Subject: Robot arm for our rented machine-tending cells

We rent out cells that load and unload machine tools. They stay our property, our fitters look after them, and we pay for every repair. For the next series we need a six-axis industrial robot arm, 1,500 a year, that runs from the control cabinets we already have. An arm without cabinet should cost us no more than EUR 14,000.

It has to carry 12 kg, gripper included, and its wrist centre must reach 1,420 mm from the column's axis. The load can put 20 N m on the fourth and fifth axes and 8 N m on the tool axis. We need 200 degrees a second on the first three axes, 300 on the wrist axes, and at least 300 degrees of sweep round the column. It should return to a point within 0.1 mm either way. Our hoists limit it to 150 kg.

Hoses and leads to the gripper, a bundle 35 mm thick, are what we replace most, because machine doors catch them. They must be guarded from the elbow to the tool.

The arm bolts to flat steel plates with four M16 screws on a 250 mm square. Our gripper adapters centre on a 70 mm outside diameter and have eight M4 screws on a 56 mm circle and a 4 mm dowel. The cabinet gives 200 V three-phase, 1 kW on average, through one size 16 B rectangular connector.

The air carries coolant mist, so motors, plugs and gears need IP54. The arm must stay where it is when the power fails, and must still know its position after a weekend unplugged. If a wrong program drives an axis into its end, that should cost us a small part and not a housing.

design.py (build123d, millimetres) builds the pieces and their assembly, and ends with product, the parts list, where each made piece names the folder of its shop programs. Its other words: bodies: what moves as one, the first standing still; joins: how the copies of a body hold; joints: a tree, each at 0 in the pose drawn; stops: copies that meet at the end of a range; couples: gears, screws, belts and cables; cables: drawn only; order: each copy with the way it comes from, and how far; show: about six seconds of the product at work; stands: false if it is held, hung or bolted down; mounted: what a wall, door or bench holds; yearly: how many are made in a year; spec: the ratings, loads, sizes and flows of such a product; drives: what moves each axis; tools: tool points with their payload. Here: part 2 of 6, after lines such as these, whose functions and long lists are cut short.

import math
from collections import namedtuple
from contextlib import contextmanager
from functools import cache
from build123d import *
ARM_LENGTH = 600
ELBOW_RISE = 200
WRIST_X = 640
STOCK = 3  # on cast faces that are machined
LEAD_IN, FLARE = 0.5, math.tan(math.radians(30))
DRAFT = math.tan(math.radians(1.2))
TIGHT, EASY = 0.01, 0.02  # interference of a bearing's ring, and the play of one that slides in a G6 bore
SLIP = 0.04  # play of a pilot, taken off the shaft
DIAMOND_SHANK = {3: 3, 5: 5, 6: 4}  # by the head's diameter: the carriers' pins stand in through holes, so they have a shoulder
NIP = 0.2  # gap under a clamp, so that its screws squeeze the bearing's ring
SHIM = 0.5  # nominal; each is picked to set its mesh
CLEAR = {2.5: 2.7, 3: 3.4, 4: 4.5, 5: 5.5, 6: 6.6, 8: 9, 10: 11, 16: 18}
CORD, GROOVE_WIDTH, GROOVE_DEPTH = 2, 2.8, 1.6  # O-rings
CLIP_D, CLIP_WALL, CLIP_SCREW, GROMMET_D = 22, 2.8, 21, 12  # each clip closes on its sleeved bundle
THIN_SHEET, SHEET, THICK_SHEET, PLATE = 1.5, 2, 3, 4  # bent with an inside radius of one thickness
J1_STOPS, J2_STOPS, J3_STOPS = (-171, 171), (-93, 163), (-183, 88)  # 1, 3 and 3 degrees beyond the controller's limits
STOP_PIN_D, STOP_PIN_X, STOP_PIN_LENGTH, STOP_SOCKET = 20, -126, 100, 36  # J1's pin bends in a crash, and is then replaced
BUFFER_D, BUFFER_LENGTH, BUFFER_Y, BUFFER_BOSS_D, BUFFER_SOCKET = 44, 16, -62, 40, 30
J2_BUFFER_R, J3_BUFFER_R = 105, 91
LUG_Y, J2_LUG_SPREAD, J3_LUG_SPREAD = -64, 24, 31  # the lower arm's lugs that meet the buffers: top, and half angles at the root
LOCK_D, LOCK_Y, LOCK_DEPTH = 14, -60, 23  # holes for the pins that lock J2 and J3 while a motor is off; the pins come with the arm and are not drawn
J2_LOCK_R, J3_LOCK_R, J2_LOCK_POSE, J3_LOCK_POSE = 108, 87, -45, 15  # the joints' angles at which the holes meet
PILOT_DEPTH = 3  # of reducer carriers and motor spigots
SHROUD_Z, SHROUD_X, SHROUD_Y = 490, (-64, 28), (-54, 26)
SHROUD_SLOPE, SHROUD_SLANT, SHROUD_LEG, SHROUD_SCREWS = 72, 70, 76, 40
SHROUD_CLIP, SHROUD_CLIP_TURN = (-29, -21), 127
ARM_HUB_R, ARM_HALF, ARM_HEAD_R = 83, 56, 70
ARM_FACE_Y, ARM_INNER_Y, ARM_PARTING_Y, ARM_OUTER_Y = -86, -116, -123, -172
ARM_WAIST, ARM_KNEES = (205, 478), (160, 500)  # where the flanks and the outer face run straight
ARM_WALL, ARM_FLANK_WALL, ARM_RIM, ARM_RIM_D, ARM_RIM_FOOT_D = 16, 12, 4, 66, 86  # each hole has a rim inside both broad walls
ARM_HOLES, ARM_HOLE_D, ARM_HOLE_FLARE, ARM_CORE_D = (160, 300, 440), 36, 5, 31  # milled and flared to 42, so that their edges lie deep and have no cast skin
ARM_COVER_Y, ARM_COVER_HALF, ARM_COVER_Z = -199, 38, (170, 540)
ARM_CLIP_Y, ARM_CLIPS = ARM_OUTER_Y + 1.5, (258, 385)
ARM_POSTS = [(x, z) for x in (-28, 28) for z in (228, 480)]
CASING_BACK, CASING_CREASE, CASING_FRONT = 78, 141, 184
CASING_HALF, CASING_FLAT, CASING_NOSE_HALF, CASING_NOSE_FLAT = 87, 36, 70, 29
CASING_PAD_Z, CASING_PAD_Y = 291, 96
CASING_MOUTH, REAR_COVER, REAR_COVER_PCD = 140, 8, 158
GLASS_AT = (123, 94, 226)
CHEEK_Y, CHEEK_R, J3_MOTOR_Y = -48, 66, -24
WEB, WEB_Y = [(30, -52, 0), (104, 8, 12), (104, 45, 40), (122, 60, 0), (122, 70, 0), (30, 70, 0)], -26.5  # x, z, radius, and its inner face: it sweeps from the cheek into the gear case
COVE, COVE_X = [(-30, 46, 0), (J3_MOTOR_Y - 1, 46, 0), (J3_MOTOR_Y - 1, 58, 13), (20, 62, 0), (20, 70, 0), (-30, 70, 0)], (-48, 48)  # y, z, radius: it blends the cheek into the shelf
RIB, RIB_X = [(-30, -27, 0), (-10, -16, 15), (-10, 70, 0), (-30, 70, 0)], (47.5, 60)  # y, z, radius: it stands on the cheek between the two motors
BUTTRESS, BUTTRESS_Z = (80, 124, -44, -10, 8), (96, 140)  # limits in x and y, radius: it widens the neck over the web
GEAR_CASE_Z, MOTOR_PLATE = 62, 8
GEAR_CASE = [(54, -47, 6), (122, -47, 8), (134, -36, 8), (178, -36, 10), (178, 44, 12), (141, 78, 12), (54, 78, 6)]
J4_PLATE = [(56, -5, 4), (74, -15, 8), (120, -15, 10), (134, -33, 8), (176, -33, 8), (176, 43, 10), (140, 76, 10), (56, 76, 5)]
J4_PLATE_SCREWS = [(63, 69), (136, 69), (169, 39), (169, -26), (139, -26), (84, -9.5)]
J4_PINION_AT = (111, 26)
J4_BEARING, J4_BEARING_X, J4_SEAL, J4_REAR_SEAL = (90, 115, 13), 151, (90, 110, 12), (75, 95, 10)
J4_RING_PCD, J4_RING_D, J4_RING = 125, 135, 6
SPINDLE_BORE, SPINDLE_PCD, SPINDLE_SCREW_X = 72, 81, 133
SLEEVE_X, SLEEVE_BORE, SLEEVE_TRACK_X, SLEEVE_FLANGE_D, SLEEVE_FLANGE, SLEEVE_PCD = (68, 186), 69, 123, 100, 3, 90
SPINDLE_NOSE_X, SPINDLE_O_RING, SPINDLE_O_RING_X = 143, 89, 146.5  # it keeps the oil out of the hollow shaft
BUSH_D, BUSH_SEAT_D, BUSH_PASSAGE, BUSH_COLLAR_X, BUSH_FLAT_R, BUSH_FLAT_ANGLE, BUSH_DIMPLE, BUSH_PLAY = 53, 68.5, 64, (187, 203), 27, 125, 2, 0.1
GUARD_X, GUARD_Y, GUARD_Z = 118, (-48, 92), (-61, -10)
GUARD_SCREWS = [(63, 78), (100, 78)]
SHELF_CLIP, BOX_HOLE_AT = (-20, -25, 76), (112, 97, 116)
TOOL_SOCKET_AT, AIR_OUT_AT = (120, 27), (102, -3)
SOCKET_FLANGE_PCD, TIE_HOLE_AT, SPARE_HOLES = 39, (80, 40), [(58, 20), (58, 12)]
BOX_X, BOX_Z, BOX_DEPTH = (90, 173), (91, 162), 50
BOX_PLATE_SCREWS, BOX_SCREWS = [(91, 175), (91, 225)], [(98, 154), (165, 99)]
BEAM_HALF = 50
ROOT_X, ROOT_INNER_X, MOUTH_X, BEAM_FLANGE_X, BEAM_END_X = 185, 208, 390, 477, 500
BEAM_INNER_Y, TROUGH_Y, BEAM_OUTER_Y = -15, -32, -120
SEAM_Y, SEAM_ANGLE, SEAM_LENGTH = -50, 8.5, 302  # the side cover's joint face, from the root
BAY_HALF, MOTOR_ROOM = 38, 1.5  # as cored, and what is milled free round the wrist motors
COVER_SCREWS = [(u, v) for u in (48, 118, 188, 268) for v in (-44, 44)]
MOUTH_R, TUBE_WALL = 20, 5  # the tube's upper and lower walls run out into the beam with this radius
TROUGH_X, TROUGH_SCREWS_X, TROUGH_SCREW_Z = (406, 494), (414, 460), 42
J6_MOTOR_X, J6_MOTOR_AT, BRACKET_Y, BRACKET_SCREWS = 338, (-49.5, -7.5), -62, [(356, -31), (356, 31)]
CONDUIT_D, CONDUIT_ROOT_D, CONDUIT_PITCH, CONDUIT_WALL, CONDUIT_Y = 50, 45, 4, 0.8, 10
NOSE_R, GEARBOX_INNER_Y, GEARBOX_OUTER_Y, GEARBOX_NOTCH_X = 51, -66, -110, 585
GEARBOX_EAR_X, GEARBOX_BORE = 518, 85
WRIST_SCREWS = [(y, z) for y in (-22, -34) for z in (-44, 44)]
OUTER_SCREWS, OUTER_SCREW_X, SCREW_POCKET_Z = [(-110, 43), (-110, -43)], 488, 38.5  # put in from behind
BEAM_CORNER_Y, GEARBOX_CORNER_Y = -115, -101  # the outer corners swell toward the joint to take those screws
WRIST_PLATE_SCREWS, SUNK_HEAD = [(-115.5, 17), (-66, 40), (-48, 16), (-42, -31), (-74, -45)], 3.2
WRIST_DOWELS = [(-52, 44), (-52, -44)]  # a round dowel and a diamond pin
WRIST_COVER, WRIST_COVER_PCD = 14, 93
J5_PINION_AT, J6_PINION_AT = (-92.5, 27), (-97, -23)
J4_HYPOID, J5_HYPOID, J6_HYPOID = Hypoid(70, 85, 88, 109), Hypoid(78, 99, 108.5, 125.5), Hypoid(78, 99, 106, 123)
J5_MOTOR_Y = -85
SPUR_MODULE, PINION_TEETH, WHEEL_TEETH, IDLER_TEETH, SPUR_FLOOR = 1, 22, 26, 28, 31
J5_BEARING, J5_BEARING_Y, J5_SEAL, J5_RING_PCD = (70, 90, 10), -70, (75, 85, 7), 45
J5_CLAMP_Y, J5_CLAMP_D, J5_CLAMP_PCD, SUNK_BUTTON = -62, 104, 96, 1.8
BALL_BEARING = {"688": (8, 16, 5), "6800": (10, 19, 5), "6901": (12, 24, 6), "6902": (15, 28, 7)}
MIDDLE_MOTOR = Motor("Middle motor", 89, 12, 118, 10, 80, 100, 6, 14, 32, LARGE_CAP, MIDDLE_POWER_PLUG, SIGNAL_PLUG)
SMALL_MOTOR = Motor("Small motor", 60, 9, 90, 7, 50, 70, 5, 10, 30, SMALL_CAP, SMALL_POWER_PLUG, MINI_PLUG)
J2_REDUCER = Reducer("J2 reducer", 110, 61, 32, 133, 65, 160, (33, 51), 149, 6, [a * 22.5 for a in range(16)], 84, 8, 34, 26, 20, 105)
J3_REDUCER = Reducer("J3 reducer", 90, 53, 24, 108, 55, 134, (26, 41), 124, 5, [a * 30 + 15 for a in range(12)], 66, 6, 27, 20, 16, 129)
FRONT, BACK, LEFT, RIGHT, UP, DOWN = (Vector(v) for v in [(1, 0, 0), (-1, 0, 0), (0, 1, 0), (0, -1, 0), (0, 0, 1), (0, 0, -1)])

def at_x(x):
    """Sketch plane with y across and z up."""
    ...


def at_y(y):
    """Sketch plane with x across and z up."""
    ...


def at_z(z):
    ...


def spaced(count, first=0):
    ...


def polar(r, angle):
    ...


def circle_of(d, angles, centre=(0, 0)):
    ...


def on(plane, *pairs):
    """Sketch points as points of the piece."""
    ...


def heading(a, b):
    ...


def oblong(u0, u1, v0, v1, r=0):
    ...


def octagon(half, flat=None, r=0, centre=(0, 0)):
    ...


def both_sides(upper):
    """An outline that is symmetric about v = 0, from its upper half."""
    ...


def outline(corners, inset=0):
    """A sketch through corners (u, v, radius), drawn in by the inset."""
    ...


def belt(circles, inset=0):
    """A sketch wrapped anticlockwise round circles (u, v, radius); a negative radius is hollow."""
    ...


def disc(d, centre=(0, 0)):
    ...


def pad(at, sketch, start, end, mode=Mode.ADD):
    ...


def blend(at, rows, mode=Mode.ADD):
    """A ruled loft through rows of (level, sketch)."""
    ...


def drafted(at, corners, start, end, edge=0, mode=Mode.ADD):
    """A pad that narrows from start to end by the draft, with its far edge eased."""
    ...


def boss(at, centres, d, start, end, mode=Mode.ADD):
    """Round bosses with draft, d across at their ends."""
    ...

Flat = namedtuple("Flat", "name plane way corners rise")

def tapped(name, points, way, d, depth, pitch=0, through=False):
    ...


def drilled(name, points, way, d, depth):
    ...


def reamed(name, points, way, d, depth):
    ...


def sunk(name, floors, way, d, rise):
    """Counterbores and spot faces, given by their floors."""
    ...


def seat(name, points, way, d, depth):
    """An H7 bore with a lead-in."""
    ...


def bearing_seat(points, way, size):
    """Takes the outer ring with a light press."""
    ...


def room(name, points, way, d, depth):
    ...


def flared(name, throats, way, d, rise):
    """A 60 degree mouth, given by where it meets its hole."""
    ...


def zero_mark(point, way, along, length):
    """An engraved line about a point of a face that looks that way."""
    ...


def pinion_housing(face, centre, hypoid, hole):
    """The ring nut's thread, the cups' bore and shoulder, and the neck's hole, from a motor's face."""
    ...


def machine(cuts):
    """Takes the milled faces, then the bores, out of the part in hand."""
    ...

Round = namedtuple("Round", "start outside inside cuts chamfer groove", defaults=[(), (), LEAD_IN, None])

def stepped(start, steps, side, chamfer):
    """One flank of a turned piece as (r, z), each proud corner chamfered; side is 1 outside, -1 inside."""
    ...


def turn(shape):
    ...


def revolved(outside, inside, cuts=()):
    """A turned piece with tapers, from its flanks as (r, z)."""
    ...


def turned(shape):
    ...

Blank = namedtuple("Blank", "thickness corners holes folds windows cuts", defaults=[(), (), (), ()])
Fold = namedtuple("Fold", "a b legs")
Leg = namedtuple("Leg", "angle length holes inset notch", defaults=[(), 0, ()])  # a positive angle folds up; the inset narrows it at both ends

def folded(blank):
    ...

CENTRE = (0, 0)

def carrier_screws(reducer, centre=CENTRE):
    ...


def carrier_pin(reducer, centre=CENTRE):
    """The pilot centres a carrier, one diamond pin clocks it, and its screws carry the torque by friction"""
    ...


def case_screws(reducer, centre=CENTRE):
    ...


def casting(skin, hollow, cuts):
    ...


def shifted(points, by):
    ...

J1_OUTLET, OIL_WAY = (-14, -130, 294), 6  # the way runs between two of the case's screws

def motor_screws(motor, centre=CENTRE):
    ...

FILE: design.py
CABLE_SHROUD = Blank(PLATE, oblong(*SHROUD_X, *SHROUD_Y), folds=[
    Fold((SHROUD_X[1], SHROUD_Y[0] + 1), (SHROUD_X[1], SHROUD_Y[1] - 1), [Leg(-90, 80)]),
    Fold((SHROUD_X[0], SHROUD_Y[1] - 1), (SHROUD_X[0], SHROUD_Y[0] + 1),
         [Leg(-SHROUD_SLOPE, SHROUD_SLANT), Leg(SHROUD_SLOPE - 90, SHROUD_LEG, [(SHROUD_LEG - 10, v * SHROUD_SCREWS / 2, CLEAR[6]) for v in (-1, 1)])]),
    Fold((SHROUD_X[0] + 1, SHROUD_Y[0]), (SHROUD_X[1] - 1, SHROUD_Y[0]), [Leg(-90, 62)])],
    cuts=[tapped("clip screw", on(at_z(PLATE), *circle_of(2 * CLIP_SCREW, [SHROUD_CLIP_TURN], SHROUD_CLIP)), UP, 5, PLATE, through=True)])


def make_cable_shroud():
    return folded(CABLE_SHROUD)


# ================================================================ lower arm
ELBOW = (0, ARM_LENGTH)
ARM_MIDDLE_Y, ARM_HOLE_CENTRES = (ARM_INNER_Y + ARM_OUTER_Y) / 2, [(0, z) for z in ARM_HOLES]
ARM_PLUGS = [(-40, -127, 0), (40, -127, 0), (0, -138, ARM_LENGTH)]
ARM_CUTS = [
    Flat("shoulder face", at_y(ARM_FACE_Y), LEFT, octagon(ARM_HUB_R + 1, None, ARM_HUB_R), LUG_Y - ARM_FACE_Y + 1),
    Flat("gate", at_y(ARM_PARTING_Y - 12), LEFT, oblong(-30, 30, -ARM_HUB_R - 22, 1 - ARM_HUB_R, 9.5), 55),
    Flat("elbow face", at_y(ARM_FACE_Y), LEFT, octagon(ARM_HEAD_R + 1, None, ARM_HEAD_R, ELBOW), LUG_Y - ARM_FACE_Y + 1),
    reamed("locking pin holes", on(at_y(LUG_Y), (0, J2_LOCK_R), (0, ARM_LENGTH - J3_LOCK_R)), LEFT, LOCK_D, LOCK_DEPTH),
    *[cut for reducer, centre in ((J2_REDUCER, CENTRE), (J3_REDUCER, ELBOW)) for cut in (
        seat("case pilot", on(at_y(ARM_FACE_Y), centre), LEFT, reducer.case_d, 15),
        room("grease room", on(at_y(ARM_FACE_Y - 15), centre), LEFT, reducer.carrier_d + 10, 8),
        tapped("case screws", on(at_y(ARM_FACE_Y), *case_screws(reducer, centre)), LEFT, reducer.case_screw, 3 * reducer.case_screw + 2))],
    room("core holes", on(at_y(ARM_INNER_Y + 14), *ARM_HOLE_CENTRES), LEFT, ARM_HOLE_D, ARM_INNER_Y + 14 - ARM_MIDDLE_Y),
    flared("lowest hole's mouth", on(at_y(ARM_INNER_Y + 0.5), ARM_HOLE_CENTRES[0]), LEFT, ARM_HOLE_D, 16.5),
    flared("holes' mouths", on(at_y(ARM_INNER_Y - ARM_HOLE_FLARE), *ARM_HOLE_CENTRES[1:]), LEFT, ARM_HOLE_D, ARM_HOLE_FLARE + 1),
    room("core holes", on(at_y(ARM_OUTER_Y - 1), *ARM_HOLE_CENTRES), RIGHT, ARM_HOLE_D, ARM_MIDDLE_Y - ARM_OUTER_Y),
    flared("holes' mouths", on(at_y(ARM_OUTER_Y + ARM_HOLE_FLARE), *ARM_HOLE_CENTRES), RIGHT, ARM_HOLE_D, ARM_HOLE_FLARE + 1),
    sunk("grease plug seats", [Vector(p) for p in ARM_PLUGS], RIGHT, 22, 18),
    *[tapped("grease port", [Vector(p)], RIGHT, 10, ARM_FACE_Y - 23 - p[1], pitch=1, through=True) for p in ARM_PLUGS],
    *[Flat("clip seat", at_y(ARM_CLIP_Y), RIGHT, oblong(-14, 31, z - 10, z + 10, 9.5), 2) for z in ARM_CLIPS],
    tapped("clip screws", on(at_y(ARM_CLIP_Y), *[(CLIP_SCREW, z) for z in ARM_CLIPS]), RIGHT, 5, ARM_WALL, through=True),
    sunk("cover posts", on(at_y(ARM_COVER_Y), *ARM_POSTS), RIGHT, 18, 4),
    tapped("cover screws", on(at_y(ARM_COVER_Y), *ARM_POSTS), RIGHT, 6, 13),
]


def arm_plan(y, inset=0):
    sweep = 250
    flank = [(ARM_HALF + sweep, z, -sweep) for z in ARM_WAIST]
    circles = [(0, 0, ARM_HUB_R), *flank, (0, ARM_LENGTH, ARM_HEAD_R), *[(-x, z, r) for x, z, r in reversed(flank)]]
    return y, belt(circles, inset + abs(y - ARM_PARTING_Y) * DRAFT)


@cache
def arm_skin():
    face = ARM_FACE_Y + STOCK
    bow = [(face, -100, 0), (face, 92, 40), (ARM_INNER_Y, 172, 120), (ARM_INNER_Y, 474, 50), (face, 524, 15), (face, 690, 0),
           (-134, 690, 0), *[(ARM_OUTER_Y, z, 200) for z in ARM_KNEES[::-1]], (-134, 0, 300), (-133, -100, 0)]
    with BuildPart() as skin:
        blend(at_y, [arm_plan(-70), arm_plan(ARM_PARTING_Y), arm_plan(-175)])
        pad(at_x, outline(bow), -100, 100, Mode.INTERSECT)
        for side, r in ((-1, 9), (1, 5)):
            broad = [e for f in skin.faces() if f.normal_at().Y * side > 0.6 and f.area > 900 and abs(f.center().X) < 1 and abs(f.normal_at().X) < 0.01 and f.center().Y * side > ARM_PARTING_Y * side for e in f.edges()]
            fillet([e for e in broad if broad.count(e) == 1], r)
        # crescent stop lugs beside both reducers
        for centre, inner, outer, middle, spread in ((CENTRE, 84, 126, 90, J2_LUG_SPREAD), (ELBOW, 72, 102, 270, J3_LUG_SPREAD)):
            angles = [middle + spread * k / 2 for k in range(-2, 3)]
            rim = circle_of(2 * outer, angles, centre) + circle_of(2 * inner, angles[::-1], centre)
            drafted(at_y, [(*p, 9 if k % 5 in (0, 4) else 60) for k, p in enumerate(rim)], -118, LUG_Y, edge=3)
        boss(at_y, ARM_POSTS, 14, ARM_OUTER_Y + 4, ARM_COVER_Y - 2)
        boss(at_y, [CENTRE], 112, face + 1, ARM_FACE_Y - 20, Mode.SUBTRACT)
        boss(at_y, [ELBOW], 92, face + 1, ARM_FACE_Y - 20, Mode.SUBTRACT)
    return skin.part


@cache
def arm_room():
    inner, outer = ARM_INNER_Y - ARM_WALL, ARM_OUTER_Y + ARM_WALL
    with BuildPart() as hollow:
        pad(at_x, outline([(-104, 96, 8), (inner, 168, 120), (inner, 478, 40), (-103, 518, 6), (outer + 3, 518, 8), (outer, ARM_KNEES[1] - 2, 60), (outer, ARM_KNEES[0] + 2, 200), (-144, 96, 8)]), -100, 100)
        pad(at_y, arm_plan(ARM_PARTING_Y, ARM_FLANK_WALL)[1], -70, -175, Mode.INTERSECT)
        for z in ARM_HOLES:
            for y, way in ((inner, -1), (outer, 1)):
                rim = [(y - way * 20, ARM_RIM_FOOT_D), (y - way, ARM_RIM_FOOT_D), (y + way * ARM_RIM, ARM_RIM_D)]
                blend(at_y, [(level, disc(d, (0, z))) for level, d in rim], Mode.SUBTRACT)
            pad(at_y, disc(ARM_CORE_D, (0, z)), -98, ARM_OUTER_Y - 2)
    return hollow.part


def make_lower_arm():
    return casting(arm_skin(), arm_room(), ARM_CUTS)


ARM_COVER = Blank(THICK_SHEET, oblong(-ARM_COVER_HALF, ARM_COVER_HALF, *ARM_COVER_Z), holes=[(*p, CLEAR[6]) for p in ARM_POSTS], folds=[
    Fold((1 - ARM_COVER_HALF, ARM_COVER_Z[0]), (ARM_COVER_HALF - 1, ARM_COVER_Z[0]), [Leg(-8, 40)]),
    Fold((ARM_COVER_HALF, ARM_WAIST[0]), (ARM_COVER_HALF, ARM_COVER_Z[1]), [Leg(-90, 20)]),
    Fold((-ARM_COVER_HALF, ARM_COVER_Z[1]), (-ARM_COVER_HALF, ARM_WAIST[0]), [Leg(-90, 20)])])


def make_arm_cover():
    return folded(ARM_COVER)


# ================================================================ elbow
J4_AXIS = (0, ELBOW_RISE)
J3_CARRIER_Y = CHEEK_Y + PILOT_DEPTH
J3_SCREW_Y = J3_MOTOR_Y - 12.5
J4_MOTOR_Z = GEAR_CASE_Z - MOTOR_PLATE
SPUR_CENTRES = SPUR_MODULE * (PINION_TEETH + WHEEL_TEETH) / 2
J4_MOTOR_AT = (J4_PINION_AT[0] - SPUR_CENTRES, J4_PINION_AT[1])
J4_DOWELS = [(100, 70), (154, -27)]  # a round dowel near the mesh, and a diamond pin
J4_RING_SCREWS = circle_of(J4_RING_PCD, spaced(8))
SPINDLE_SCREWS = circle_of(SPINDLE_PCD, spaced(8, 22.5))
REAR_COVER_SCREWS = circle_of(REAR_COVER_PCD, spaced(8, 22.5))
OIL_FILLER_AT = (127, 0)
J3_OUTLET, J4_OIL_WAY, J4_DRAIN = (-62, -36, 0), (128, 3), (152, 8)
J3_BUFFER = polar(J3_BUFFER_R, 90 + sum(J3_STOPS) / 2)  # one buffer serves both ends
J3_LOCK = polar(J3_LOCK_R, 270 + J3_LOCK_POSE)
SHELF_BOSSES = [(x, y) for x in (-16, 30) for y in (16, 56)]
ELBOW_CUTS = [
    Flat("rear face", at_x(CASING_BACK), BACK, oblong(-125, 125, 106, 325, 9.5), 5),
    seat("cover pilot", on(at_x(CASING_BACK), J4_AXIS), BACK, CASING_MOUTH, 14),
    room("bearing ring room", on(at_x(136), J4_AXIS), BACK, J4_RING_D + 2, J4_BEARING_X + NIP - 136),
    bearing_seat(on(at_x(J4_BEARING_X + NIP), J4_AXIS), BACK, (*J4_BEARING[:2], J4_BEARING[2] - NIP)),
    seat("seal seat", on(at_x(J4_BEARING_X + J4_BEARING[2]), J4_AXIS), BACK, J4_SEAL[1], J4_SEAL[2] + 4),
    tapped("cover screws", on(at_x(CASING_BACK), *shifted(REAR_COVER_SCREWS, J4_AXIS)), BACK, 5, 11.5),
    sunk("grease outlet seat", [Vector(J3_OUTLET)], BACK, 15, 5),
    tapped("grease outlet", [Vector(J3_OUTLET)], BACK, 10, 10, pitch=1),
    drilled("grease way", [Vector(J3_OUTLET)], BACK, OIL_WAY, 50),
    Flat("front face", at_x(CASING_FRONT), FRONT, oblong(-110, 110, 90, 310), 5),
    room("spindle hole", on(at_x(CASING_FRONT), J4_AXIS), FRONT, J4_SEAL[0] + 3, 5),
    zero_mark((CASING_FRONT, 0, ELBOW_RISE - BEAM_HALF - 4), FRONT, UP, 8),
    drilled("ways for the tap", on(at_x(CASING_FRONT), *shifted(J4_RING_SCREWS, J4_AXIS)), FRONT, CLEAR[5], CASING_FRONT - J4_BEARING_X - 12),
    tapped("bearing ring screws", on(at_x(J4_BEARING_X + 12), *shifted(J4_RING_SCREWS, J4_AXIS)), FRONT, 5, 12, through=True),
    Flat("top pad", at_z(CASING_PAD_Z), UP, oblong(45, 175, -70, 70), 5),
    tapped("equipment screws", on(at_z(CASING_PAD_Z), *[(x, y) for x in (86, 129) for y in (-26, 26)]), UP, 6, 10),
    sunk("filler seat", on(at_z(CASING_PAD_Z - 3), OIL_FILLER_AT), UP, 15, 3),
    tapped("oil filler", on(at_z(CASING_PAD_Z - 3), OIL_FILLER_AT), UP, 10, 14, pitch=1, through=True),
    sunk("shelf seats", on(at_z(80), *SHELF_BOSSES), UP, 24, 4),
    tapped("shelf screws", on(at_z(80), *SHELF_BOSSES), UP, 8, 12),
    Flat("clip seat", at_z(SHELF_CLIP[2]), UP, shifted(oblong(-14, 31, -10, 10, 9.5), SHELF_CLIP), 2),
    tapped("clip screw", [Vector(SHELF_CLIP) + FRONT * CLIP_SCREW], UP, 5, 10),
    Flat("motor plate face", at_z(GEAR_CASE_Z), DOWN, [(46, -1, 10), (74, -17, 10), (119, -17, 0), (136, -50, 10), (210, -50, 10), (210, 110, 10), (46, 110, 10)], 4),
    room("pinion boss", on(at_z(J4_MOTOR_Z + SPUR_FLOOR - 3), J4_PINION_AT), DOWN, 50, 3),
    *pinion_housing(at_z(J4_MOTOR_Z), J4_PINION_AT, J4_HYPOID, J4_HYPOID.neck - 4),
    drilled("oil way", on(at_z(92), J4_OIL_WAY), DOWN, OIL_WAY, 33),
    tapped("motor plate screws", on(at_z(GEAR_CASE_Z), *J4_PLATE_SCREWS), DOWN, 5, 11),
    reamed("motor plate dowels", on(at_z(GEAR_CASE_Z), *J4_DOWELS), DOWN, 5, 8),
    Flat("J3 motor face", at_y(J3_MOTOR_Y), LEFT, oblong(-80, 47, -80, 46, 9.5), 5),
    seat("J3 motor pilot", on(at_y(J3_MOTOR_Y), CENTRE), LEFT, MIDDLE_MOTOR.pilot, J3_MOTOR_Y - J3_SCREW_Y),
    tapped("J3 motor screws", on(at_y(J3_MOTOR_Y), *motor_screws(MIDDLE_MOTOR)), LEFT, 6, 15),
    sunk("sight glass seat", [Vector(GLASS_AT) + RIGHT * 4], LEFT, 29, 6),
    tapped("sight glass port", [Vector(GLASS_AT) + RIGHT * 4], LEFT, 16, 24, pitch=1.5, through=True),
    sunk("guard seats", on(at_y(GUARD_Y[1]), *GUARD_SCREWS), LEFT, 20, 4),
    tapped("guard screws", on(at_y(GUARD_Y[1]), *GUARD_SCREWS), LEFT, 6, 12),
    sunk("shelf edge seats", on(at_y(78), (12, 70), (-38, 70)), LEFT, 13, 3),
    tapped("shelf edge screws", on(at_y(78), (12, 70), (-38, 70)), LEFT, 6, 10),
    *[cut for way in (LEFT, RIGHT) for cut in (
        Flat("side pad", at_y(way.Y * CASING_PAD_Y), way, oblong(55, 125, 140, 260), 4),
        tapped("side pad screws", on(at_y(way.Y * CASING_PAD_Y), *BOX_PLATE_SCREWS), way, 6, 12))],
    Flat("J3 reducer face", at_y(CHEEK_Y), RIGHT, octagon(60, None, 30), 5),
    seat("carrier pilot", on(at_y(CHEEK_Y), CENTRE), RIGHT, J3_REDUCER.carrier_d, PILOT_DEPTH),
    Flat("buffer seat", at_y(BUFFER_Y), RIGHT, shifted(oblong(-30, 30, -30, 30), J3_BUFFER), 4),
    reamed("buffer pin socket", on(at_y(BUFFER_Y), J3_BUFFER), RIGHT, STOP_PIN_D, BUFFER_SOCKET),
    sunk("locking ear's face", on(at_y(LOCK_Y), J3_LOCK), RIGHT, 34, 4),
    reamed("locking pin hole", on(at_y(LOCK_Y), J3_LOCK), RIGHT, LOCK_D, J3_MOTOR_Y - LOCK_Y),

    zero_mark((0, CHEEK_Y + 1, 6 - CHEEK_R), RIGHT, UP, 8),
    room("input gear hole", on(at_y(J3_CARRIER_Y), CENTRE), RIGHT, 28, 12),
    drilled("carrier screw holes", on(at_y(J3_CARRIER_Y), *carrier_screws(J3_REDUCER)), RIGHT, CLEAR[6], J3_SCREW_Y - J3_CARRIER_Y + 2),
    reamed("carrier pin", on(at_y(J3_CARRIER_Y), carrier_pin(J3_REDUCER)), RIGHT, DIAMOND_SHANK[6], J3_SCREW_Y - J3_CARRIER_Y),
]


@cache
def elbow_skin():
    with BuildPart() as skin:
        blend(at_x, [(CASING_BACK - STOCK, outline(octagon(CASING_HALF - 1.3, CASING_FLAT - 0.8, 12, J4_AXIS))),
                     (CASING_CREASE - 2, outline(octagon(CASING_HALF, CASING_FLAT, 12, J4_AXIS))),
                     (CASING_CREASE + 2, outline(octagon(CASING_HALF - 0.8, CASING_FLAT, 12, J4_AXIS))),
                     (CASING_FRONT + STOCK, outline(octagon(CASING_NOSE_HALF - 1, CASING_NOSE_FLAT, 10, J4_AXIS)))])
        drafted(at_z, oblong(CASING_BACK - 2, CASING_CREASE - 2, -35, 35, 5), 280, CASING_PAD_Z + STOCK)
        for side in (1, -1):
            drafted(at_y, oblong(80, 102, 164, 236, 8), side * 78, side * (CASING_PAD_Y + 2))
        blend(at_y, [(72, disc(46, GLASS_AT[::2])), (GLASS_AT[1] - 1, disc(38, GLASS_AT[::2])), (GLASS_AT[1], disc(36, GLASS_AT[::2]))])
        neck = [(82, -34, 8), (162, -34, 10), (162, 36, 10), (138, 60, 10), (82, 60, 8)]
        blend(at_z, [(96, outline(neck, -1)), (108, outline(neck, 2)), (150, outline(neck, 2))])
        drafted(at_z, [(140, 30, 2), (162, 38, 2), (146, 54, 2)], 100, 114, edge=1)
        blend(at_z, [(GEAR_CASE_Z - STOCK, outline(GEAR_CASE)), (96, outline(GEAR_CASE, 0.5)), (100, outline(GEAR_CASE, 2)), (103, outline(GEAR_CASE, 5))])
        boss(at_y, GUARD_SCREWS, 16, 70, GUARD_Y[1] + 2)
        # the cheek that carries J3, its web, and the shelf over the motor
        pad(at_y, belt([(0, 0, CHEEK_R), (50, 64, 6), (-42, 64, 6)]), CHEEK_Y + 1, J3_MOTOR_Y - 1)
        boss(at_y, [CENTRE], 106, CHEEK_Y + 2, CHEEK_Y - STOCK)
        boss(at_y, [J3_BUFFER], BUFFER_BOSS_D, BUFFER_Y + BUFFER_SOCKET + 9, BUFFER_Y - STOCK)
        # the ear for J3's locking pin, and the neck that ties it to the cheek
        pad(at_y, belt([(0, 0, 45), (*J3_LOCK, 13)]), CHEEK_Y + 3, J3_MOTOR_Y - 3)
        boss(at_y, [J3_LOCK], 28, J3_MOTOR_Y - 2, LOCK_Y - STOCK)
        drafted(at_y, octagon(45, 38, 4), J3_MOTOR_Y - 2, J3_MOTOR_Y + STOCK)
        pad(at_y, outline(WEB), CHEEK_Y + 2, WEB_Y)
        pad(at_y, outline([(-48, 62, 3), (60, 62, 0), (60, 92, 0), (46, 77, 12), (-48, 77, 3)]), CHEEK_Y + 1.5, 72)
        pad(at_x, outline(COVE), *COVE_X)
        pad(at_x, outline(RIB), *RIB_X)
        pad(at_z, outline(oblong(*BUTTRESS)), *BUTTRESS_Z)
        boss(at_z, SHELF_BOSSES, 20, 75, 82)
        for x in (12, -38):
            drafted(at_y, oblong(x - 9, x + 9, 61, 79, 4), 62, 79)
    return skin.part


@cache
def elbow_room():
    with BuildPart() as hollow:
        rows = [(CASING_BACK - STOCK, 134), (90, 134), (94, 154), (134, 154), (142, 130), (J4_BEARING_X - STOCK, 130), (J4_BEARING_X - 2, 104), (177, 104), (178, 86), (CASING_FRONT + STOCK, 86)]
        blend(at_x, [(x, disc(d, J4_AXIS)) for x, d in rows])
        boss(at_z, [J4_PINION_AT], 44, 118, J4_MOTOR_Z + J4_HYPOID.shoulder + 5, Mode.SUBTRACT)
    with BuildPart() as gear_room:
        drafted(at_z, [(67, -2, 8), (128, -2, 8), (142, -18, 6), (163, -18, 6), (163, 32, 8), (131, 62, 8), (67, 62, 10)], GEAR_CASE_Z - STOCK, 93, edge=3)
        boss(at_z, [J4_PINION_AT], 46, 94, J4_MOTOR_Z + SPUR_FLOOR - 2, Mode.SUBTRACT)
    return Part() + hollow.part + gear_room.part


def make_elbow_casing():
    return casting(elbow_skin(), elbow_room(), ELBOW_CUTS)


REAR_COVER_OUTLINE = octagon(CASING_HALF - 2, CASING_FLAT - 1, 10)
REAR_COVER_SPIGOT_D, REAR_COVER_SPIGOT = CASING_MOUTH - 0.15, 4
SLEEVE_SCREWS = circle_of(SLEEVE_PCD, spaced(4, 45))
REAR_COVER_CUTS = [
    seat("O-ring recess", on(at_z(REAR_COVER_SPIGOT), CENTRE), UP, J4_REAR_SEAL[0] + 2 * GROOVE_DEPTH, GROOVE_WIDTH),
    seat("sleeve pilot", on(at_z(REAR_COVER_SPIGOT - GROOVE_WIDTH), CENTRE), UP, J4_REAR_SEAL[0], REAR_COVER + REAR_COVER_SPIGOT - GROOVE_WIDTH + 0.5),
    tapped("sleeve screws", on(at_z(REAR_COVER_SPIGOT), *SLEEVE_SCREWS), UP, 4, 8.2),
    drilled("screw holes", on(at_z(0), *REAR_COVER_SCREWS), UP, CLEAR[5], REAR_COVER),
]


def make_rear_cover():
    with BuildPart() as cover:
        pad(at_z, outline(REAR_COVER_OUTLINE), -REAR_COVER, 0)
        turn(Round(-1, [(REAR_COVER_SPIGOT_D, REAR_COVER_SPIGOT)]))
        machine(REAR_COVER_CUTS)
    return cover.part


def motor_seat(centre):
    """Pilot, shaft hole and screws of a small motor whose face lies on z = 0 of a plate."""
    return [seat("motor pilot", on(at_z(0), centre), DOWN, SMALL_MOTOR.pilot, PILOT_DEPTH + 0.5),
            room("pinion hole", on(at_z(PILOT_DEPTH + 0.5), centre), DOWN, 26, MOTOR_PLATE - PILOT_DEPTH),
            tapped("motor screws", on(at_z(0), *motor_screws(SMALL_MOTOR, centre)), DOWN, 5, MOTOR_PLATE, through=True)]


J4_MOTOR_PLATE = Blank(MOTOR_PLATE, J4_PLATE, cuts=[
    *motor_seat(J4_MOTOR_AT),
    drilled("screw holes", on(at_z(0), *J4_PLATE_SCREWS), DOWN, CLEAR[5], MOTOR_PLATE),
    tapped("oil drain", on(at_z(0), J4_DRAIN), DOWN, 10, MOTOR_PLATE, pitch=1, through=True),
    reamed("dowel holes", on(at_z(0), *J4_DOWELS), DOWN, 5, MOTOR_PLATE)])


def make_j4_motor_plate():
    return folded(J4_MOTOR_PLATE)


def through_holes(points, screw, start, end):
    return drilled("screw holes", on(at_z(end), *points), UP, CLEAR[screw], end - start)


J4_SPINDLE = Round(SPINDLE_NOSE_X + NIP, [(J4_BEARING[0] + TIGHT, J4_BEARING_X + J4_BEARING[2]), (98, 167), (J4_SEAL[0], ROOT_X + 2)], [(SPINDLE_BORE, ROOT_X + 2)],
                   [through_holes(SPINDLE_SCREWS, 5, SPINDLE_NOSE_X, ROOT_X + 2)])

# The sleeve stands still on the rear cover and lines the whole hollow shaft. The leads enter over its flared mouth, and the ring gear's seal runs on it
SLEEVE_FLANGE_X = (CASING_BACK + REAR_COVER_SPIGOT, CASING_BACK + REAR_COVER_SPIGOT + SLEEVE_FLANGE)
SLEEVE_STEPS = [(J4_REAR_SEAL[0] - SLIP, SLEEVE_FLANGE_X[0]), (SLEEVE_FLANGE_D, SLEEVE_FLANGE_X[1]), (J4_REAR_SEAL[0], SLEEVE_TRACK_X)]
SLEEVE_OUTSIDE = stepped(SLEEVE_X[0], SLEEVE_STEPS, 1, LEAD_IN)[:-1] + stepped(SLEEVE_TRACK_X + 4, [(SPINDLE_BORE - 1, SLEEVE_X[1])], 1, 0.3)[1:]
SLEEVE_INSIDE = [(SLEEVE_BORE / 2 + flare, SLEEVE_X[0] + x) for flare, x in ((2, 0), (1, 0.7), (0.3, 2))] + stepped(SLEEVE_X[0] + 4, [(SLEEVE_BORE, SLEEVE_X[1])], -1, 0.3)[1:]
SLEEVE_CUTS = [drilled("screw holes", on(at_z(SLEEVE_FLANGE_X[0]), *SLEEVE_SCREWS), DOWN, CLEAR[4], SLEEVE_FLANGE)]
# The ring spreads the 15 kN of each carrier screw, which would sink a bare head into the casting
J3_SCREW_RING = Round(0, [(MIDDLE_MOTOR.pilot - 1, THICK_SHEET)], [(48, THICK_SHEET)], [through_holes(carrier_screws(J3_REDUCER), 6, 0, THICK_SHEET)], 0)
J4_BEARING_RING = Round(J4_BEARING_X - J4_RING, [(J4_RING_D, J4_BEARING_X)], [(107, J4_BEARING_X)],
                        [through_holes(J4_RING_SCREWS, 5, J4_BEARING_X - J4_RING, J4_BEARING_X)])

# The conduit slides in the bush. The wrist motors' leads bow round it in a gap of 8, are tied to it, and leave over the collar's flat
BUSH_COLLAR_D = BUSH_SEAT_D - BUSH_PLAY
CONDUIT_BUSH = Round(SLEEVE_X[0], [(BUSH_D, BUSH_COLLAR_X[0]), (BUSH_COLLAR_D, BUSH_COLLAR_X[1])], [(CONDUIT_D + 0.4, BUSH_COLLAR_X[1])],
                     [Flat("flat", at_z(BUSH_COLLAR_X[0] - 0.5).rotated((0, 0, BUSH_FLAT_ANGLE)), UP, oblong(BUSH_FLAT_R, 60, -45, 45), BUSH_COLLAR_X[1] - BUSH_COLLAR_X[0] + 1),
                      sunk("set screw's dimple", [Vector(BUSH_DIMPLE - BUSH_COLLAR_D / 2, 0, sum(BUSH_COLLAR_X) / 2)], BACK, CLEAR[5], BUSH_DIMPLE)])


def make_conduit_bush():
    return turned(CONDUIT_BUSH)


def make_j3_screw_ring():
    return turned(J3_SCREW_RING)


def make_j4_spindle():
    return turned(J4_SPINDLE)


def make_j4_sleeve():
    return revolved(SLEEVE_OUTSIDE, SLEEVE_INSIDE, SLEEVE_CUTS)


def make_j4_bearing_ring():
    return turned(J4_BEARING_RING)


MOTOR_GUARD = Blank(SHEET, oblong(*GUARD_Y, *GUARD_Z), folds=[
    Fold((GUARD_Y[1], GUARD_Z[1]), (GUARD_Y[0], GUARD_Z[1]), [Leg(45, 81), Leg(-45, 9, inset=20, notch=oblong(5, 10, 14, 26))]),
    Fold((GUARD_Y[0], GUARD_Z[0]), (GUARD_Y[1], GUARD_Z[0]), [Leg(-90, 64)])])
GUARD_PANEL = Blank(PLATE, [(52, -65, 2), (120, -65, 4), (120, -10, 2), (180, 50, 2), (180, 60, 2), (126, 60, 3), (126, 88, 5), (52, 88, 5)],
                    holes=[(*p, CLEAR[6]) for p in GUARD_SCREWS] + [(*TOOL_SOCKET_AT, 20.5), (*AIR_OUT_AT, 14.5), (*TIE_HOLE_AT, 5)],
                    cuts=[drilled("spare holes", on(at_z(PLATE), *circle_of(SOCKET_FLANGE_PCD, spaced(4, 45), TOOL_SOCKET_AT), *SPARE_HOLES), UP, 3, PLATE)])
BOX_PLATE = Blank(PLATE, [(80, BOX_Z[0], 3), (BOX_X[1], BOX_Z[0], 2), (BOX_X[1], BOX_Z[1] + 1, 3), (99, 235, 6), (80, 235, 5)],
                  holes=[(*p, CLEAR[6]) for p in BOX_PLATE_SCREWS] + [(*BOX_HOLE_AT[::2], GROMMET_D)],
                  cuts=[tapped("box screws", on(at_z(PLATE), *BOX_SCREWS), UP, 4, PLATE, through=True)])
BOX_FACE = oblong(BOX_X[0] + 2 * THIN_SHEET, BOX_X[1] - 2 * THIN_SHEET, BOX_Z[0] + 2 * THIN_SHEET, BOX_Z[1] - 2 * THIN_SHEET)
BOX_SOCKET = (22, 12)  # on the rear wall: from the bend, and below the middle


def box_wall(a, b, holes=()):
    a, b = Vector(a[:2]), Vector(b[:2])
    gap = (b - a).normalized() * 0.5
    return Fold(tuple(a + gap)[:2], tuple(b - gap)[:2], [Leg(90, BOX_DEPTH - 2 * THIN_SHEET, holes)])


JUNCTION_BOX = Blank(THIN_SHEET, BOX_FACE, holes=[(*p, CLEAR[4]) for p in BOX_SCREWS], folds=[
    box_wall(BOX_FACE[1], BOX_FACE[2]), box_wall(BOX_FACE[3], BOX_FACE[0], [(*BOX_SOCKET, 20.5)]),
    box_wall(BOX_FACE[0], BOX_FACE[1]), box_wall(BOX_FACE[2], BOX_FACE[3])])


def make_motor_guard():
    return folded(MOTOR_GUARD)


def make_guard_panel():
    return folded(GUARD_PANEL)


def make_box_plate():
    return folded(BOX_PLATE)


def make_junction_box():
    return folded(JUNCTION_BOX)


# ================================================================ forearm
SEAM = Plane(Pos(ROOT_X, SEAM_Y, 0) * Rot(0, 0, -SEAM_ANGLE) * Location(Plane.XZ))
TROUGH = [(TROUGH_Y, 19, 9), (BEAM_INNER_Y, 36, 0), (BEAM_INNER_Y, BEAM_HALF, 2)]
BEAM_SECTION = both_sides(TROUGH + [(BEAM_CORNER_Y, BEAM_HALF, 7), (BEAM_OUTER_Y, 33, 8)])
J5_MOTOR_AT = (J5_MOTOR_Y, J5_PINION_AT[1] - math.sqrt(SPUR_CENTRES**2 - (J5_MOTOR_Y - J5_PINION_AT[0]) ** 2))
MOTOR_HALF = SMALL_MOTOR.size / 2 + MOTOR_ROOM
J5_WINDOW, J6_BAY_HALF = shifted(oblong(-MOTOR_HALF, 45, -MOTOR_HALF, MOTOR_HALF, 9.5), J5_MOTOR_AT), MOTOR_HALF - J6_MOTOR_AT[1]
BUSH_SCREW_AT = Vector(sum(BUSH_COLLAR_X) / 2, SEAM_Y + 1, 0)
PAD_SCREW_AT = Vector(222, 53.5, 0)
TROUGH_SCREWS = [(x, side * TROUGH_SCREW_Z) for x in TROUGH_SCREWS_X for side in (-1, 1)]
FOREARM_CUTS = [
    Flat("root face", at_x(ROOT_X), BACK, oblong(-90, 90, -90, 90), 5),
    seat("spindle pilot", on(at_x(ROOT_X), CENTRE), BACK, J4_SEAL[0] + SLIP, 2),
    seat("bush seat", on(at_x(BUSH_COLLAR_X[0]), CENTRE), BACK, BUSH_SEAT_D, BUSH_COLLAR_X[1] - BUSH_COLLAR_X[0]),
    room("passage", on(at_x(BUSH_COLLAR_X[1]), CENTRE), BACK, BUSH_PASSAGE, ROOT_INNER_X + 2 - BUSH_COLLAR_X[1]),
    room("way for the leads", on(at_x(BUSH_COLLAR_X[1]), polar(12, BUSH_FLAT_ANGLE)), BACK, 44, ROOT_INNER_X + 2 - BUSH_COLLAR_X[1]),
    tapped("spindle screws", on(at_x(ROOT_X + 2), *SPINDLE_SCREWS), BACK, 5, 17),
    Flat("cover face", SEAM, SEAM.z_dir, oblong(-30, SEAM_LENGTH, -80, 80), 30),
    tapped("cover screws", on(SEAM, *COVER_SCREWS), SEAM.z_dir, 4, 10),
    *[Flat("bracket ledge", at_y(BRACKET_Y), RIGHT, oblong(x - 22, x + 22, *sorted((math.copysign(12, z), math.copysign(BAY_HALF - 0.5, z))), 8), 4) for x, z in BRACKET_SCREWS],
    tapped("bracket screws", on(at_y(BRACKET_Y), *BRACKET_SCREWS), RIGHT, 5, 12),
    Flat("J6 motor bay", at_y(J6_MOTOR_AT[0] + MOTOR_HALF), RIGHT, oblong(226, J6_MOTOR_X + 9, -J6_BAY_HALF, J6_BAY_HALF, 9.5), 62),
    sunk("set screw seat", [BUSH_SCREW_AT], RIGHT, 8, 3),
    tapped("bush's set screw", [BUSH_SCREW_AT], RIGHT, 5, 17, through=True),
    Flat("trough cover lands", at_y(BEAM_INNER_Y), LEFT, oblong(TROUGH_X[0] - 1, 530, -80, 80), 4),
    tapped("trough cover screws", on(at_y(BEAM_INNER_Y), *TROUGH_SCREWS), LEFT, 4, 9),
    tapped("pad screw", [PAD_SCREW_AT], LEFT, 4, 9, through=True),
    Flat("wrist face", at_x(BEAM_END_X), FRONT, oblong(-160, 30, -90, 90), 5),
    tapped("wrist screws", on(at_x(BEAM_END_X), *WRIST_SCREWS), FRONT, 5, 14),
    Flat("J5 motor window", at_x(BEAM_FLANGE_X - 3), FRONT, J5_WINDOW, 30),
    drilled("outer screw holes", on(at_x(BEAM_END_X), *OUTER_SCREWS), FRONT, CLEAR[5], BEAM_END_X - OUTER_SCREW_X),
    reamed("wrist dowels", on(at_x(BEAM_END_X), *WRIST_DOWELS), FRONT, 5, 9),
    *[Flat("outer screw seat", at_z(way.Z * SCREW_POCKET_Z), way, oblong(OUTER_SCREW_X - 16, OUTER_SCREW_X, -128, -102, 3.2), 12) for way in (UP, DOWN)],
    zero_mark((ROOT_X + 7, 0, -BEAM_HALF), DOWN, FRONT, 10),
]


def tube_section(x, left, flat, top, inset=0):
    """The tube's octagon, run out to the right into the beam; its left side is crowned for draft."""
    return x, outline(both_sides([(left + 0.5, 0, 0), (left, flat, 12), (top, BEAM_HALF, 12), (-130, BEAM_HALF, 0)]), inset)


@cache
def forearm_skin():
    lands = [(y + 2 * (y == BEAM_INNER_Y), z + 2 * (z == 36), r) for y, z, r in TROUGH]
    run_out = shifted([(-2, -3, 0), (MOUTH_R + 1, -3, 0), (MOUTH_R + 1, 0, 0), (0, 0, MOUTH_R), (0, MOUTH_R + 1, 0), (-2, MOUTH_R + 1, 0)], (MOUTH_X, lands[-1][0]))
    with BuildPart() as skin:
        blend(at_x, [tube_section(ROOT_X - STOCK, 52, 19, 22), tube_section(MOUTH_X, 48, 23, 17)])
        pad(at_x, outline(both_sides(lands + [(-130, BEAM_HALF, 0)])), MOUTH_X, BEAM_FLANGE_X)
        for side in (1, -1):
            pad(at_z, outline(run_out), side * (BEAM_HALF - TUBE_WALL), side * BEAM_HALF)
        extrude(SEAM.offset(STOCK) * outline(oblong(-30, 330, -60, 60)), 100, SEAM.z_dir, mode=Mode.SUBTRACT)
        pad(at_x, outline(both_sides(lands + BEAM_SECTION[3:5])), BEAM_FLANGE_X, BEAM_END_X + STOCK)
        blend(at_y, [(49, outline(oblong(205, 247, -16, 16, 8))), (53.5, outline(oblong(208, 244, -13, 13, 6)))])
    return skin.part


@cache
def forearm_room():
    def bore(x, left, flat, top):
        return x, outline(both_sides([(left, flat, 8), (top, BEAM_HALF - TUBE_WALL, 8), (-14, BEAM_HALF - TUBE_WALL, 8), (TROUGH_Y + 1, 19, 8)]))
    with BuildPart() as hollow:
        blend(at_x, [bore(ROOT_INNER_X, 46, 17, 19), bore(MOUTH_X + 1, 43, 21, 15)])
        pad(at_x, disc(BUSH_PASSAGE - 2 * STOCK), ROOT_X - STOCK, ROOT_INNER_X + 1)
        bay = [(ROOT_INNER_X, -10, 0), (376, -10, 0), (376, -38, 2), (BEAM_FLANGE_X - 2, -38, 0), (BEAM_FLANGE_X - 2, -125, 0), (ROOT_INNER_X, -125, 0)]
        pad(at_z, outline(bay), -BAY_HALF, BAY_HALF)
        pad(at_x, outline(J5_WINDOW, STOCK), BEAM_FLANGE_X - 3, BEAM_END_X + STOCK)
        pad(at_x, outline(both_sides([(-38, 20, 6), (-23, 35, 2), (-23, BAY_HALF, 1), (-50, BAY_HALF, 0)])), MOUTH_X + 5, BEAM_FLANGE_X - 2)
        pad(at_y, outline(oblong(TROUGH_X[0] + 6, 470, -14, 16, 6)), -40, TROUGH_Y + 1)
        for x, z in BRACKET_SCREWS:
            pad(at_y, outline(oblong(x - 8, x + 9, z - 8, z + 8, 3)), BRACKET_Y - 2, -42, Mode.SUBTRACT)
    return hollow.part


def make_forearm():
    return casting(forearm_skin(), forearm_room(), FOREARM_CUTS)


# The side cover lies on z = 0; rows give its depth along the joint face.
SIDE_COVER_ROWS = [(2, 7), (36, 35), (200, 42), (SEAM_LENGTH + 2, 26.5)]
SIDE_COVER_WALL, SIDE_COVER_SEAT = 4, 8
SIDE_COVER_CUTS = [
    Flat("joint face", at_z(0), DOWN, oblong(-40, 340, -90, 90), 5),
    Flat("front end", at_z(28), DOWN, oblong(SEAM_LENGTH - 0.1, SEAM_LENGTH + 20, -62, 62), 31),
    Flat("J6 motor room", at_z(6), DOWN, oblong(44, 172, -J6_BAY_HALF, J6_BAY_HALF, 9.5), 7),
    drilled("screw holes", on(at_z(0), *COVER_SCREWS), DOWN, CLEAR[4], SIDE_COVER_SEAT + 1),
    sunk("screw pockets", on(at_z(SIDE_COVER_SEAT), *[(u, math.copysign(47, v)) for u, v in COVER_SCREWS]), UP, 14, 32),
]


def cover_section(u, depth, half, foot, corner):
    slope = min(corner, 0.6 * depth)
    side = half - (depth - slope - foot) * 1.5 * DRAFT
    r = min(6, depth / 4)
    return u, outline([(-half, foot, 0), (half, foot, 0), (side, depth - slope, r), (side - slope, depth, r), (slope - side, depth, r), (-side, depth - slope, r)])


@cache
def side_cover_skin():
    first, last = SIDE_COVER_ROWS[0][0], SIDE_COVER_ROWS[-1][0]
    with BuildPart() as skin:
        blend(at_x, [cover_section(u, depth, BEAM_HALF, -2, 17) for u, depth in SIDE_COVER_ROWS])
        drafted(at_z, oblong(first, last, -60, 60), -2, 50, mode=Mode.INTERSECT)
    return skin.part


@cache
def side_cover_room():
    end, depth = SIDE_COVER_ROWS[-1]
    rows = [(20, 16, BAY_HALF), (38, 31, BAY_HALF), (199, 38, BAY_HALF), (end + 1, depth - SIDE_COVER_WALL, BAY_HALF - 1)]
    with BuildPart() as hollow:
        blend(at_x, [cover_section(*row, -3, 7) for row in rows])
    return hollow.part


def make_side_cover():
    return casting(side_cover_skin(), side_cover_room(), SIDE_COVER_CUTS)


TROUGH_FLOOR, TROUGH_SLANT, TROUGH_LIP = 17, 20, 15
TROUGH_DEPTH = polar(TROUGH_SLANT, 45)[1] + 3 * THIN_SHEET - polar(3 * THIN_SHEET, 45)[0]
TROUGH_LIP_Z = TROUGH_FLOOR + polar(TROUGH_SLANT + 3 * THIN_SHEET, 45)[0]
TROUGH_COVER = Blank(THIN_SHEET, oblong(*TROUGH_X, -TROUGH_FLOOR, TROUGH_FLOOR), folds=[
    Fold((TROUGH_X[::side][1], side * TROUGH_FLOOR), (TROUGH_X[::side][0], side * TROUGH_FLOOR),
         [Leg(45, TROUGH_SLANT), Leg(-45, TROUGH_LIP, [(TROUGH_SCREW_Z - TROUGH_LIP_Z, side * (sum(TROUGH_X) / 2 - x), 5) for x in TROUGH_SCREWS_X])])
    for side in (1, -1)])


def make_trough_cover():
    return folded(TROUGH_COVER)


BRACKET_HALF = BAY_HALF - 2
BRACKET_RIB = oblong(BRACKET_Y - 9, BRACKET_Y, -BRACKET_HALF, BRACKET_HALF)
BRACKET_PLATE = oblong(J6_MOTOR_AT[0] - 30, J6_MOTOR_AT[0] + 30, -BRACKET_HALF, BRACKET_HALF)
BRACKET_HEIGHT = 26
BRACKET_CABLE_HOLE = (-38, 29.5)
BRACKET_CUTS = [
    seat("motor pilot", on(at_z(0), J6_MOTOR_AT), DOWN, SMALL_MOTOR.pilot, PILOT_DEPTH + 0.5),
    room("shaft hole", on(at_z(PILOT_DEPTH + 0.5), J6_MOTOR_AT), DOWN, 22, MOTOR_PLATE - PILOT_DEPTH),
    tapped("motor screws", on(at_z(0), *motor_screws(SMALL_MOTOR, J6_MOTOR_AT)), DOWN, 5, MOTOR_PLATE, through=True),
    room("cable hole", on(at_z(MOTOR_PLATE), BRACKET_CABLE_HOLE), UP, GROMMET_D, MOTOR_PLATE + 0.5),
    Flat("slot to lay the leads in", at_z(-0.5), UP, shifted(oblong(-3, 3, -3, 13, 2.9), BRACKET_CABLE_HOLE), MOTOR_PLATE + 1),
    drilled("screw holes", on(at_x(BRACKET_Y - 9), *[(z, x - J6_MOTOR_X) for x, z in BRACKET_SCREWS]), BACK, CLEAR[5], 9),
]


def make_j6_motor_bracket():
    with BuildPart() as bracket:
        pad(at_z, outline(BRACKET_PLATE), 0, MOTOR_PLATE)
        pad(at_z, outline(BRACKET_RIB), MOTOR_PLATE, BRACKET_HEIGHT)
        machine(BRACKET_CUTS)
    return bracket.part


# ================================================================ wrist
WRIST = (WRIST_X, 0)
GEARBOX_X = BEAM_END_X + MOTOR_PLATE
SPUR_FLOOR_X = BEAM_END_X + SPUR_FLOOR


def idler_centre():
    """Where the idler meshes with both the J6 drive pinion and the J6 wheel."""
    span, near, far = math.dist(J6_MOTOR_AT, J6_PINION_AT), *(SPUR_MODULE * (teeth + IDLER_TEETH) / 2 for teeth in (PINION_TEETH, WHEEL_TEETH))
    swing = math.degrees(math.acos((near**2 + span**2 - far**2) / (2 * near * span)))
    return circle_of(2 * near, [heading(J6_MOTOR_AT, J6_PINION_AT) + swing], J6_MOTOR_AT)[0]


IDLER_AT = idler_centre()
SPUR_ROOM = [(-36, -18, 12), (-36, 7, 12), (-66, 9, 6), (-73.5, 20, 6), (-73.5, 45.5, 18), (-111, 45.5, 18), (-111, 4, 6), (-115.5, -10, 10), (-115.5, -41.5, 18), (-84, -41.5, 10), (-58, -39, 12)]
J5_CLAMP_SCREWS = circle_of(J5_CLAMP_PCD, spaced(12, 15))
WRIST_COVER_SCREWS = circle_of(WRIST_COVER_PCD, (20, 66, 114, 170, 190, 246, 294, 340))
WRIST_COVER_DOWELS = circle_of(WRIST_COVER_PCD, (0, 180))  # a round dowel and a diamond pin

GEARBOX_CUTS = [
    Flat("rear face", at_x(GEARBOX_X), BACK, oblong(-160, 30, -90, 90), 5),
    Flat("spur gear room", at_x(SPUR_FLOOR_X), BACK, SPUR_ROOM, SPUR_FLOOR_X - GEARBOX_X),
    *pinion_housing(at_x(BEAM_END_X), J5_PINION_AT, J5_HYPOID, J5_HYPOID.neck + 1),
    *pinion_housing(at_x(BEAM_END_X), J6_PINION_AT, J6_HYPOID, J6_HYPOID.neck + 1),
    drilled("pinion holes", on(at_x(BEAM_END_X + J5_HYPOID.neck), J5_PINION_AT, J6_PINION_AT), BACK, 14, 20),
    drilled("oil way", on(at_x(SPUR_FLOOR_X), (Vector(J5_PINION_AT) + Vector(J6_PINION_AT)) / 2), BACK, 7, 68),
    reamed("idler pin", on(at_x(SPUR_FLOOR_X), IDLER_AT), BACK, 8, 11),
    tapped("plate screws", on(at_x(GEARBOX_X), *WRIST_PLATE_SCREWS), BACK, 3, 8.5),
    tapped("outer screws", on(at_x(GEARBOX_X), *OUTER_SCREWS), BACK, 5, 11.5),
    reamed("dowels", on(at_x(GEARBOX_X), *WRIST_DOWELS), BACK, 5, 8),
    drilled("screw holes", on(at_x(GEARBOX_X), *WRIST_SCREWS), BACK, CLEAR[5], 12),
    *[Flat("screw seats", at_z(way.Z * SCREW_POCKET_Z), way, oblong(GEARBOX_EAR_X, GEARBOX_EAR_X + 14, -42, -5, 3.2), 12) for way in (UP, DOWN)],
    Flat("bearing ring face", at_y(GEARBOX_INNER_Y), LEFT, oblong(WRIST_X - J5_CLAMP_D / 2 - 1, 730, -90, 90), 12),
    seat("bearing seat", on(at_y(GEARBOX_INNER_Y), WRIST), LEFT, J5_BEARING[1] - TIGHT, GEARBOX_INNER_Y - J5_BEARING_Y + J5_BEARING[2]),
    tapped("bearing ring screws", on(at_y(GEARBOX_INNER_Y), *shifted(J5_CLAMP_SCREWS, WRIST)), LEFT, 3, 10),
    Flat("cover face", at_y(GEARBOX_OUTER_Y), RIGHT, oblong(GEARBOX_NOTCH_X, 730, -90, 90), 16),
    room("gear room", on(at_y(GEARBOX_OUTER_Y), WRIST), RIGHT, GEARBOX_BORE, 31),
    tapped("cover screws", on(at_y(GEARBOX_OUTER_Y), *shifted(WRIST_COVER_SCREWS, WRIST)), RIGHT, 3, 7),
    reamed("cover dowels", on(at_y(GEARBOX_OUTER_Y), *shifted(WRIST_COVER_DOWELS, WRIST)), RIGHT, 3, 5),
]


def gearbox_section(x, inner, flat, top, outer=BEAM_OUTER_Y, shoulder=33, half=BEAM_HALF):
    corner = min(BEAM_CORNER_Y + (x - GEARBOX_EAR_X - 1) / 3, GEARBOX_CORNER_Y)
    return x, outline(both_sides([(inner + 0.8, 0, 0), (inner, flat, 4), (top, half, 4), (corner, half, 7), (outer, shoulder, 8), (outer - 0.8, 0, 0)]))


@cache
def gearbox_skin():
    with BuildPart() as skin:
        pad(at_x, outline(BEAM_SECTION), GEARBOX_X - STOCK, GEARBOX_EAR_X + 1)
        blend(at_x, [gearbox_section(GEARBOX_EAR_X + 1, TROUGH_Y - 1, 18, -46), gearbox_section(536, TROUGH_Y - 1, 18, -48), gearbox_section(540, -35.5, 19, -50.5),
                     gearbox_section(550, -52.5, 23, -68), gearbox_section(555, -56.5, 24, -72), gearbox_section(574, -60, 26, -72), gearbox_section(GEARBOX_NOTCH_X + 2, -60, 38, -66)])
        nose = belt([(WRIST_X, 0, NOSE_R), (GEARBOX_NOTCH_X + 1, BEAM_HALF - 2, 1), (GEARBOX_NOTCH_X + 1, 2 - BEAM_HALF, 1)])
        pad(at_y, nose, GEARBOX_INNER_Y + STOCK, GEARBOX_OUTER_Y - STOCK)
    return skin.part


@cache
def gearbox_room():
    with BuildPart() as hollow:
        pad(at_y, disc(GEARBOX_BORE - 2 * STOCK, WRIST), GEARBOX_INNER_Y + STOCK, GEARBOX_OUTER_Y - STOCK)
        pad(at_x, outline(SPUR_ROOM, STOCK), GEARBOX_X - STOCK, SPUR_FLOOR_X - STOCK)
    return hollow.part


def make_wrist_gearbox():
    return casting(gearbox_skin(), gearbox_room(), GEARBOX_CUTS)


WRIST_GLASS_AT, WRIST_PLUGS = (0, 26), [(-27, 0), (28, 2), (16, -24)]
WRIST_COVER_SEAT, WRIST_COVER_ROOM = 6, 2
WRIST_COVER_CUTS = [
    Flat("joint face", at_z(0), DOWN, oblong(-90, 90, -90, 90), 5),
    room("ring gear room", on(at_z(0), CENTRE), DOWN, GEARBOX_BORE, WRIST_COVER_ROOM),
    seat("bearing seat", on(at_z(WRIST_COVER_ROOM), CENTRE), DOWN, BALL_BEARING["6901"][1] + EASY, BALL_BEARING["6901"][2] + SHIM),
    drilled("screw holes", on(at_z(0), *WRIST_COVER_SCREWS), DOWN, CLEAR[3], WRIST_COVER_SEAT + 1),
    reamed("dowel holes", on(at_z(0), *WRIST_COVER_DOWELS), DOWN, 3, 4),
    sunk("shaft end room", on(at_z(WRIST_COVER_ROOM + 7 + SHIM), CENTRE), DOWN, 20, 1),
    sunk("screw pockets", on(at_z(WRIST_COVER_SEAT), *WRIST_COVER_SCREWS), UP, 6.5, 12),
    sunk("plug seats", on(at_z(WRIST_COVER - 2), *WRIST_PLUGS), UP, 16, 3),
    tapped("oil ports", on(at_z(WRIST_COVER - 2), *WRIST_PLUGS), UP, 10, WRIST_COVER - 2 - WRIST_COVER_ROOM, pitch=1, through=True),
    sunk("sight glass seat", on(at_z(WRIST_COVER - 3), WRIST_GLASS_AT), UP, 28, 4),
    tapped("sight glass port", on(at_z(WRIST_COVER - 3), WRIST_GLASS_AT), UP, 16, WRIST_COVER - 3 - WRIST_COVER_ROOM, pitch=1.5, through=True),
]


@cache
def wrist_cover_skin():
    plan = [(0, 0, NOSE_R), (-22, 42, 8), (-46, 18, 8), (-46, -18, 8), (-22, -42, 8)]
    with BuildPart() as skin:
        blend(at_z, [(-2, belt(plan)), (4, belt(plan, 0.3)), (6, belt(plan, 1)), (WRIST_COVER - 1, belt(plan, 6)), (WRIST_COVER, belt(plan, 7.5))])
    return skin.part


def make_wrist_cover():
    return casting(wrist_cover_skin(), None, WRIST_COVER_CUTS)
